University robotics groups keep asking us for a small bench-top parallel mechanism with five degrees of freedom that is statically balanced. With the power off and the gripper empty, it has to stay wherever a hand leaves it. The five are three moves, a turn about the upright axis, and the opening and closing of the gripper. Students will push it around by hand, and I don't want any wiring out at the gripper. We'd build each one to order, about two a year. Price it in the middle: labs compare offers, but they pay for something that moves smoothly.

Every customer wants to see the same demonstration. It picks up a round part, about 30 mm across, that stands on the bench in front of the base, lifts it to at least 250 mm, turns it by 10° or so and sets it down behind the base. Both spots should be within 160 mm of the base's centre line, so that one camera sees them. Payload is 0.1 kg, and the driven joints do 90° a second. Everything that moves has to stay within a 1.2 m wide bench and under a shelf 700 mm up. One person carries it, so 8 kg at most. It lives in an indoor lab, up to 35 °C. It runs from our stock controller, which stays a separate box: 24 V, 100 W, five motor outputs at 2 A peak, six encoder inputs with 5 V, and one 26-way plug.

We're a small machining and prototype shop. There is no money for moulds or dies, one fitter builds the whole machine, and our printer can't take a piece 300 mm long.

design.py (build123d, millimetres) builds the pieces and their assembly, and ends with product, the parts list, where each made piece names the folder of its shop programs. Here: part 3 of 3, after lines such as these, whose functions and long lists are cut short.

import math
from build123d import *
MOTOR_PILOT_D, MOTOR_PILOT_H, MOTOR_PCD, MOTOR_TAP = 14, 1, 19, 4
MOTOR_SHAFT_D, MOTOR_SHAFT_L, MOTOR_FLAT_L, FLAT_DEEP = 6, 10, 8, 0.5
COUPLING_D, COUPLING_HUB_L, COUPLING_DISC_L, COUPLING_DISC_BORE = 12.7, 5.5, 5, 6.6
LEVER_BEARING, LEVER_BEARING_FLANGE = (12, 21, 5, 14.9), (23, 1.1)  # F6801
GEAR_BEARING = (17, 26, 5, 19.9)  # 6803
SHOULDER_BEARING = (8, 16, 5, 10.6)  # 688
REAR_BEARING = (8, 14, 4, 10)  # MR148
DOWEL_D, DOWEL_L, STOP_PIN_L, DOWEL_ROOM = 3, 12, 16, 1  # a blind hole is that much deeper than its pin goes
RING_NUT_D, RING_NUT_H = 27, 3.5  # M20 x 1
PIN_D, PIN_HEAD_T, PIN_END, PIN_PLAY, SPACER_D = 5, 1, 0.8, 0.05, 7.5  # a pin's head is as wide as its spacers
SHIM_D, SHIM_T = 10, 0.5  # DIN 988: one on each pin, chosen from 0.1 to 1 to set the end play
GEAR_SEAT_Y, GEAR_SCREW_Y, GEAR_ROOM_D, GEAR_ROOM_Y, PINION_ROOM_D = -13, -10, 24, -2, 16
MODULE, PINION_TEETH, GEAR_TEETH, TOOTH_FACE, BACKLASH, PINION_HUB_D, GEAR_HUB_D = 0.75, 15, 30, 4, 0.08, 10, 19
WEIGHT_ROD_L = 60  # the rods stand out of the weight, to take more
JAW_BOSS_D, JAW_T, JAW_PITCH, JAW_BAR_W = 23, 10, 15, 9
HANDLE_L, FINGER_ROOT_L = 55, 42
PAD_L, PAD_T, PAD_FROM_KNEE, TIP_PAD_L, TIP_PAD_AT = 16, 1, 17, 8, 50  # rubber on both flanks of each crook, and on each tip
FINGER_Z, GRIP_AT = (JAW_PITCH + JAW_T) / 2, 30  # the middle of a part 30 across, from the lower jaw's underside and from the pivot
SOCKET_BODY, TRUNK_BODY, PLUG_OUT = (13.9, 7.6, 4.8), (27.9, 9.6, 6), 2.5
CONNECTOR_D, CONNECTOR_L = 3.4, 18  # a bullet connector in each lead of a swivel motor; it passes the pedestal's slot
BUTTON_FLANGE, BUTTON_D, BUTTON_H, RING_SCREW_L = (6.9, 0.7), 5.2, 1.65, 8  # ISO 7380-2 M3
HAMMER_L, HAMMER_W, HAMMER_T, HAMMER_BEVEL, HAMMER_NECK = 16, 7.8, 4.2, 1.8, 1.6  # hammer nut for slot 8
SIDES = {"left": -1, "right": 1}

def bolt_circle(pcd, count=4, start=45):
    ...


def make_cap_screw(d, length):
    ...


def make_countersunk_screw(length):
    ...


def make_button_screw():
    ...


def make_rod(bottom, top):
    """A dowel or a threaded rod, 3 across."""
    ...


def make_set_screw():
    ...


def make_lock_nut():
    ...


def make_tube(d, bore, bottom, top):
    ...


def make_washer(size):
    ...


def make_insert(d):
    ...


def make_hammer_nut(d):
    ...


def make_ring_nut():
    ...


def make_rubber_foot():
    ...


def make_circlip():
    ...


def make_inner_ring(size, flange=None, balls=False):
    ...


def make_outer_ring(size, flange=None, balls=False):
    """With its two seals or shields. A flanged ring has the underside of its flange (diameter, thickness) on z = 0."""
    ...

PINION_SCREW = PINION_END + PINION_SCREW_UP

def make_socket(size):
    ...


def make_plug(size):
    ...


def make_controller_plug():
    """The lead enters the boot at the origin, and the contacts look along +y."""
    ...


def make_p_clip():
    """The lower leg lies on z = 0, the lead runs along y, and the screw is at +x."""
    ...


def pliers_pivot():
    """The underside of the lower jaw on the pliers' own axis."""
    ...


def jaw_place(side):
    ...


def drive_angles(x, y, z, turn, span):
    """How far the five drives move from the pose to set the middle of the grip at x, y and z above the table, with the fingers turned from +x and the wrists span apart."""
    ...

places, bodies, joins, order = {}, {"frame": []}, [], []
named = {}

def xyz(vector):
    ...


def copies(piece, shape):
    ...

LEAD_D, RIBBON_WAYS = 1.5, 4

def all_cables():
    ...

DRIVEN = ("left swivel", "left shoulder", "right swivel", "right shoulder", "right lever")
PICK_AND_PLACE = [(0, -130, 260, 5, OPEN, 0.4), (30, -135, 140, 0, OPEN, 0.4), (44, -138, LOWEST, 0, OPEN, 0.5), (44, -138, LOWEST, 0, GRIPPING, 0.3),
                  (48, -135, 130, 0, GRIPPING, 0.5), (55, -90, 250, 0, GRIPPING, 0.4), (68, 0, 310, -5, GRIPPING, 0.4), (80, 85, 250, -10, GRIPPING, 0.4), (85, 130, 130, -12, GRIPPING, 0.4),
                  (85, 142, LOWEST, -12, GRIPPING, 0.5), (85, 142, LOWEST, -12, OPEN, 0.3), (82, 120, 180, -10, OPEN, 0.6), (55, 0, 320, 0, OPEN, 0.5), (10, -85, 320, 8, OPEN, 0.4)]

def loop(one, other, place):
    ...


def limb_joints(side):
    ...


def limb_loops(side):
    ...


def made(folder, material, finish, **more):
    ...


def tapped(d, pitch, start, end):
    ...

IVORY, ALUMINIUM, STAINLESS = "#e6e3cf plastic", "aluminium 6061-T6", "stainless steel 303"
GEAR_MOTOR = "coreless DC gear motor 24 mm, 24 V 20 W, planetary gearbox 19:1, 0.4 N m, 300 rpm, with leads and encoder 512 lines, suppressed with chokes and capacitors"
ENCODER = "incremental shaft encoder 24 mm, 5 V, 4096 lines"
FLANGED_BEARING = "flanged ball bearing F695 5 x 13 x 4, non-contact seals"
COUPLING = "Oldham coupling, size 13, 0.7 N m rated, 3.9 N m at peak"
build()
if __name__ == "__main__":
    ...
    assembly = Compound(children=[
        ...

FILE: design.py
        *copies("Gear bearing outer ring", make_outer_ring(GEAR_BEARING)),  # Gear bearing outer ring
        *copies("Gear bearing inner ring", make_inner_ring(GEAR_BEARING)),  # Gear bearing inner ring
        *copies("Shoulder bearing outer ring", make_outer_ring(SHOULDER_BEARING)),  # Shoulder bearing outer ring
        *copies("Shoulder bearing inner ring", make_inner_ring(SHOULDER_BEARING)),  # Shoulder bearing inner ring
        *copies("Rear bearing outer ring", make_outer_ring(REAR_BEARING, balls=True)),  # Rear bearing outer ring
        *copies("Rear bearing inner ring", make_inner_ring(REAR_BEARING, balls=True)),  # Rear bearing inner ring
        *copies("Dowel", make_rod(0, DOWEL_L)),  # Dowel
        *copies("Stop pin", make_rod(0, STOP_PIN_L)),  # Stop pin
        *copies("Spindle nut", make_ring_nut()),  # Spindle nut
        *copies("Circlip", make_circlip()),  # Circlip
        *copies("Shim ring", make_tube(SHIM_D, PIN_D, 0, SHIM_T)),  # Shim ring
        *copies("Insert M2", make_insert(2)),  # Insert M2
        *copies("Insert M3", make_insert(3)),  # Insert M3
        *copies("Motor screw", make_cap_screw(2, 20)),  # Motor screw
        *copies("Screw M2x10", make_cap_screw(2, 10)),  # Screw M2x10
        *copies("Screw M3x8", make_cap_screw(3, 8)),  # Screw M3x8
        *copies("Screw M3x12", make_cap_screw(3, 12)),  # Screw M3x12
        *copies("Screw M3x16", make_cap_screw(3, 16)),  # Screw M3x16
        *copies("Screw M3x25", make_cap_screw(3, 25)),  # Screw M3x25
        *copies("Weight rod", make_rod(-WEIGHT_ROD_L, 0)),  # Weight rod
        *copies("Box screw", make_cap_screw(4, 20)),  # Box screw
        *copies("Foot screw", make_cap_screw(5, 12)),  # Foot screw
        *copies("Ring screw", make_button_screw()),  # Ring screw
        *copies("Lever screw", make_countersunk_screw(8)),  # Lever screw
        *copies("Clip screw", make_cap_screw(4, 10)),  # Clip screw
        *copies("Set screw", make_set_screw()),  # Set screw
        *copies("Lock nut M3", make_lock_nut()),  # Lock nut M3
        *copies("Hub washer", make_washer(3)),  # Hub washer
        *copies("Clip washer", make_washer(4)),  # Clip washer
        *copies("Foot washer", make_washer(5)),  # Foot washer
        *copies("P-clip", make_p_clip()),  # P-clip
        *copies("Slot nut", make_hammer_nut(5)),  # Slot nut
        *copies("Box slot nut", make_hammer_nut(4)),  # Box slot nut
        *copies("Rubber foot", make_rubber_foot()),  # Rubber foot
        *copies("Lead socket", make_socket(SOCKET_BODY)),  # Lead socket
        *copies("Lead plug", make_plug(SOCKET_BODY)),  # Lead plug
        *copies("Lead connector", make_tube(CONNECTOR_D, LEAD_D, -CONNECTOR_L / 2, CONNECTOR_L / 2)),  # Lead connector
        *copies("Trunk socket", make_socket(TRUNK_BODY)),  # Trunk socket
        *copies("Trunk plug", make_plug(TRUNK_BODY)),  # Trunk plug
        *copies("Controller plug", make_controller_plug()),  # Controller plug
    ])

    face_holes = [tapped(2, 0.4, (x, y, 0), (x, y, -MOTOR_TAP)) for x, y in bolt_circle(MOTOR_PCD)]
    crook = jaw_place("right") * Pos(FINGER_ROOT_L - PAD_FROM_KNEE, -JAW_BAR_W / 2, FINGER_Z)
    joints = [joint for side in SIDES for joint in limb_joints(side)]
    product = {
        "name": "5-DOF statically balanced parallel mechanism",
        "yearly": 2,
        "pieces": {
            "Base rail": made("base_rail", "aluminium 6063-T6", "aluminium"),
            **{name: made(name.lower().replace(" ", "_"), "ABS", IVORY) for name in (
                "Pedestal", "Bearing housing", "Turret", "Head", "Upper link", "Lever", "Bar", "Lower forearm", "Elbow link", "Left wrist link", "Right wrist link", "Jaw", "Main weight arm", "Lever weight arm")},
            **{name: made(name.lower().replace(" ", "_"), ALUMINIUM, "aluminium") for name in ("Spindle", "Spindle spacer", "Motor ring", "Pinion carrier", "Shoulder hub")},
            **{name: made(name.lower().replace(" ", "_"), "acetal (POM)", "black plastic") for name in ("Link spacer", "Pliers spacer")},
            **{name: made(name.lower().replace(" ", "_"), STAINLESS, "stainless steel") for name in ("Pinion shaft", "Lever shaft", "Shoulder shaft", "Short pin", "Long pin", "Pliers pin", "Main weight")},
            "Lever weight": made("lever_weight", "stainless steel 304", "stainless steel"),
            **{name: made(name.lower().replace(" ", "_"), "rubber NR", "#ddd6bb rubber") for name in ("Jaw pad", "Tip pad")},
            "Box tray": made("box_tray", "ABS", "#5c6168 plastic"),
            "Box lid": made("box_lid", "ABS", "#6d737c plastic"),
            "Junction board": made("junction_board", "FR4", "green"),
            "Gear motor": {"bought": GEAR_MOTOR, "material": "steel", "finish": "black paint", "grams": 170, "threads": face_holes},
            "Gear motor shaft": {"bought": GEAR_MOTOR, "material": "steel", "finish": "steel", "grams": 4},
            "Encoder": {"bought": ENCODER, "material": "aluminium", "finish": "black paint", "grams": 35, "threads": face_holes},
            "Encoder shaft": {"bought": ENCODER, "material": "steel", "finish": "steel", "grams": 4},
            **{name: {"bought": f"{COUPLING}: hub, bore {bore}, with set screw hole", "material": "aluminium", "finish": "aluminium",
                      "threads": [tapped(3, 0.5, (COUPLING_D / 2, 0, COUPLING_HUB_L / 2), (bore / 2, 0, COUPLING_HUB_L / 2))]}
               for name, bore in (("Coupling hub", MOTOR_SHAFT_D), ("Pinion coupling hub", PIN_D))},
            "Coupling disc": {"bought": f"{COUPLING}: acetal disc, free of backlash", "material": "acetal (POM)", "finish": "black plastic"},
            "Bevel pinion": {"bought": "straight bevel pinion, module 0.75, 15 teeth, induction-hardened, bore 5, with set screw hole", "material": "steel C45", "finish": "steel",
                             "threads": [tapped(3, 0.5, (PINION_HUB_D / 2, 0, PINION_SCREW), (PIN_D / 2, 0, PINION_SCREW))]},
            "Bevel gear": {"bought": "straight bevel gear, module 0.75, 30 teeth, induction-hardened, bore 12, hub finished to order, with set screw hole", "material": "steel C45", "finish": "steel",
                           "threads": [tapped(3, 0.5, (GEAR_HUB_D / 2, 0, GEAR_SCREW_Y), (LEVER_BEARING[0] / 2, 0, GEAR_SCREW_Y))]},
            "Link bearing outer ring": {"bought": FLANGED_BEARING, "material": "bearing steel", "finish": "blackened steel", "grams": 2},
            "Link bearing inner ring": {"bought": FLANGED_BEARING, "material": "bearing steel", "finish": "blackened steel", "grams": 0.7},
            **{f"{name} bearing {ring} ring": {"bought": f"BEARING {number}"} for name, number in (("Swivel", 6804), ("Gear", 6803), ("Shoulder", 688)) for ring in ("outer", "inner")},
            **{f"{name} bearing {ring} ring": {"bought": kind, "material": "bearing steel", "finish": "steel", "grams": grams}
               for name, kind, masses in (("Lever", "flanged ball bearing F6801 12 x 21 x 5, shields", (4.8, 2.3)), ("Rear", "ball bearing MR148 8 x 14 x 4, shields", (1.4, 0.7)))
               for ring, grams in zip(("outer", "inner"), masses)},
            **{name: {"bought": f"hardened dowel pin 3 m6 x {length}, steel, ISO 8734", "material": "hardened steel, 60 HRC", "finish": "ground steel", "grams": grams}
               for name, length, grams in (("Dowel", DOWEL_L, 0.67), ("Stop pin", STOP_PIN_L, 0.89))},
            "Spindle nut": {"bought": "slotted ring or lock nut M20x1, 4 slots, 27 x 3.5", "material": "brass", "finish": "nickel", "grams": 7.6, "threads": [tapped(20, 1, (0, 0, 0), (0, 0, RING_NUT_H))]},
            "Circlip": {"bought": "shaft circlip DIN 471 5 x 0.6, groove 4.8 x 0.7", "material": "spring steel", "finish": "blackened spring steel", "grams": 0.09, "flexible": True},
            "Shim ring": {"bought": "shim ring 5 x 10 x 0.5, steel, DIN 988", "material": "steel strip, cold rolled", "finish": "blackened steel", "grams": 0.23},
            "Insert M2": {"bought": "INSERT M2x4"},
            "Insert M3": {"bought": "INSERT M3x5"},
            # Set screws, the screws in hubs, spindles and levers, and the spindle nuts are ordered with a dry nylon patch: liquid thread lock would crack the ABS.
            **{name: {"bought": size, "finish": "blackened steel"} for name, size in {
                "Motor screw": "ISO4762 M2x20", "Screw M2x10": "ISO4762 M2x10", "Screw M3x8": "ISO4762 M3x8", "Screw M3x12": "ISO4762 M3x12", "Screw M3x16": "ISO4762 M3x16",
                "Screw M3x25": "ISO4762 M3x25", "Foot screw": "ISO4762 M5x12", "Set screw": "ISO4026 M3x4"}.items()},
            "Weight rod": {"bought": f"ROD M3x{WEIGHT_ROD_L}", "finish": "blackened steel"},
            "Box screw": {"bought": "ISO4762 M4x20"},
            "Clip screw": {"bought": "ISO4762 M4x10"},
            "Ring screw": {"bought": "flanged button head socket screw M3 x 8, ISO 7380-2, A2", "material": "stainless steel 304", "finish": "stainless steel",
                           "threads": [{"male": True, "d": 3, "pitch": 0.5, "from": [0, 0, 0], "to": [0, 0, -RING_SCREW_L]}]},
            "Lever screw": {"bought": "ISO10642 M3x8"},
            "Lock nut M3": {"bought": "ISO10511 M3"},
            "Hub washer": {"bought": "ISO7089 M3", "finish": "blackened steel"},
            "Clip washer": {"bought": "ISO7089 M4"},
            "Foot washer": {"bought": "ISO7089 M5"},
            "P-clip": {"bought": "nylon P-clip 7 mm, 10 wide, M4, black", "material": "PA6", "finish": "black plastic", "grams": 0.7, "flexible": True},
            **{name: {"bought": f"hammer nut for profile 30, slot 8, M{d}, steel", "material": "mild steel", "finish": "zinc steel", "grams": 3.6,
                      "threads": [tapped(d, pitch, (0, 0, HAMMER_NECK), (0, 0, -HAMMER_T))]} for name, d, pitch in (("Slot nut", 5, 0.8), ("Box slot nut", 4, 0.7))},
            "Rubber foot": {"bought": "FOOT 10x3"},
            "Lead socket": {"bought": "JST PH side-entry socket S6B-PH-K, 6 ways, 2 A", "material": "PA6", "finish": "white plastic", "grams": 0.4},
            "Lead plug": {"bought": "JST PH keyed plug PHR-6, 6 ways, 2 A", "material": "PA6", "finish": "white plastic", "grams": 0.3},
            "Lead connector": {"bought": "bullet connector 2 mm, pin and socket in shrink sleeves, 10 A", "material": "brass", "finish": "grey plastic", "grams": 0.5},
            "Trunk socket": {"bought": "JST PHD side-entry socket S26B-PHDSS, 26 ways, 3 A", "material": "PA6", "finish": "white plastic", "grams": 1.5},
            "Trunk plug": {"bought": "JST PHD keyed plug PHDR-26VS, 26 ways, 3 A", "material": "PA6", "finish": "white plastic", "grams": 1.2},
            "Controller plug": {"bought": "JST ZPD keyed plug ZPDR-26V-S, 26 ways, 2 A, with a shrink boot", "material": "PA6", "finish": "grey plastic", "grams": 5},
        },
        # Each pin floats in its bearings; with their inner rings, its spacers, shim and circlip it is counted with one link
        "bodies": bodies,
        "joins": joins,
        # No hinge turns all round: the loops bound those without a range. A joint reaches the ends of its range only as the others move with it. The pliers stop on themselves, with the
        # wrists 65 and 106 apart. The controller stays just inside the stops, and keeps the limbs clear of each other and one upper link off the vertical, where its levelling bars lie in line
        "joints": joints,
        # Zeroing, after each power-up: a hand, or the drives at low current, lead the pliers up and to the front until both swivels, both levers and both elbows lie on their stops.
        # That is one pose (swivels 45 to the front, forearms at 20, upper links at 50, wrists 77 apart), and there the six counters are set
        "stops": [{"joint": joint["name"], "at": end, "between": named[joint["name"] + " stop"]} for joint in joints if joint["name"] + " stop" in named for end in joint["range"]],
        "loops": [*[each for side in SIDES for each in limb_loops(side)], loop("left jaw", "right jaw", Pos(pliers_pivot()))],
        "couples": [{"follows": f"{side} pinion", "drive": f"{side} lever", "ratio": GEAR_TEETH / PINION_TEETH, "between": named[f"{side} bevels"]} for side in SIDES],
        "drives": [*[{"joint": f"{side} {axis}", "by": named[f"{side} {axis}"], "rated": 0.4, "peak": 0.7, "speed": 90, "brake": False} for side in SIDES for axis in ("swivel", "shoulder")],
                   {"joint": "right lever", "by": named["right lever"], "rated": 0.7, "peak": 1.2, "speed": 90, "brake": False}],
        "tools": [{"on": named["right jaw"], "at": xyz(crook.position), "payload_kg": 0.1}],
        # Supply and signals. The trunk lead ends in a plug for the controller
        # 24 V, 10 A, fused, from the controller through its latching stop button: five current-controlled bridges, 1.1 A lasting and 2 A at peak, one for each gear motor.
        # The controller reckons each motor's heat from its current, and cuts the current back at 60 C on the can. Holding the payload takes 0.55 A, a quarter of the rated loss.
        # 5 V, 1 A, from the controller ahead of the stop button, through F1 (350 mA) on the junction board: six encoders at 20 mA, read by its six-channel counter.
        # Each motor has a red and a black lead, each encoder a four-way ribbon (5 V, ground, A, B); they share a keyed plug on the junction board:
        # J1 left swivel, J2 left shoulder, J3 left lever (encoder only), J4 right swivel, J5 right shoulder, J6 right lever, J7 trunk (26 ways). There is no brake or fan.
        "cables": all_cables(),
        # A swivel motor goes into the open pedestal with its plug on: the plug passes the ribbon's slot, each lead's connector its own slot. All are plugged last.
        # The pinion's carrier is tried in the head on the bench, and its shim chosen for 0.05 to 0.1 of backlash
        "order": order,
        "show": [*[{"move": drive_angles(*station), "seconds": seconds} for *station, seconds in PICK_AND_PLACE], {"move": dict.fromkeys(DRIVEN, 0), "seconds": 0.4}],
        "spec": {"grams": 7000, "volts": 24, "watts": 100},
    }
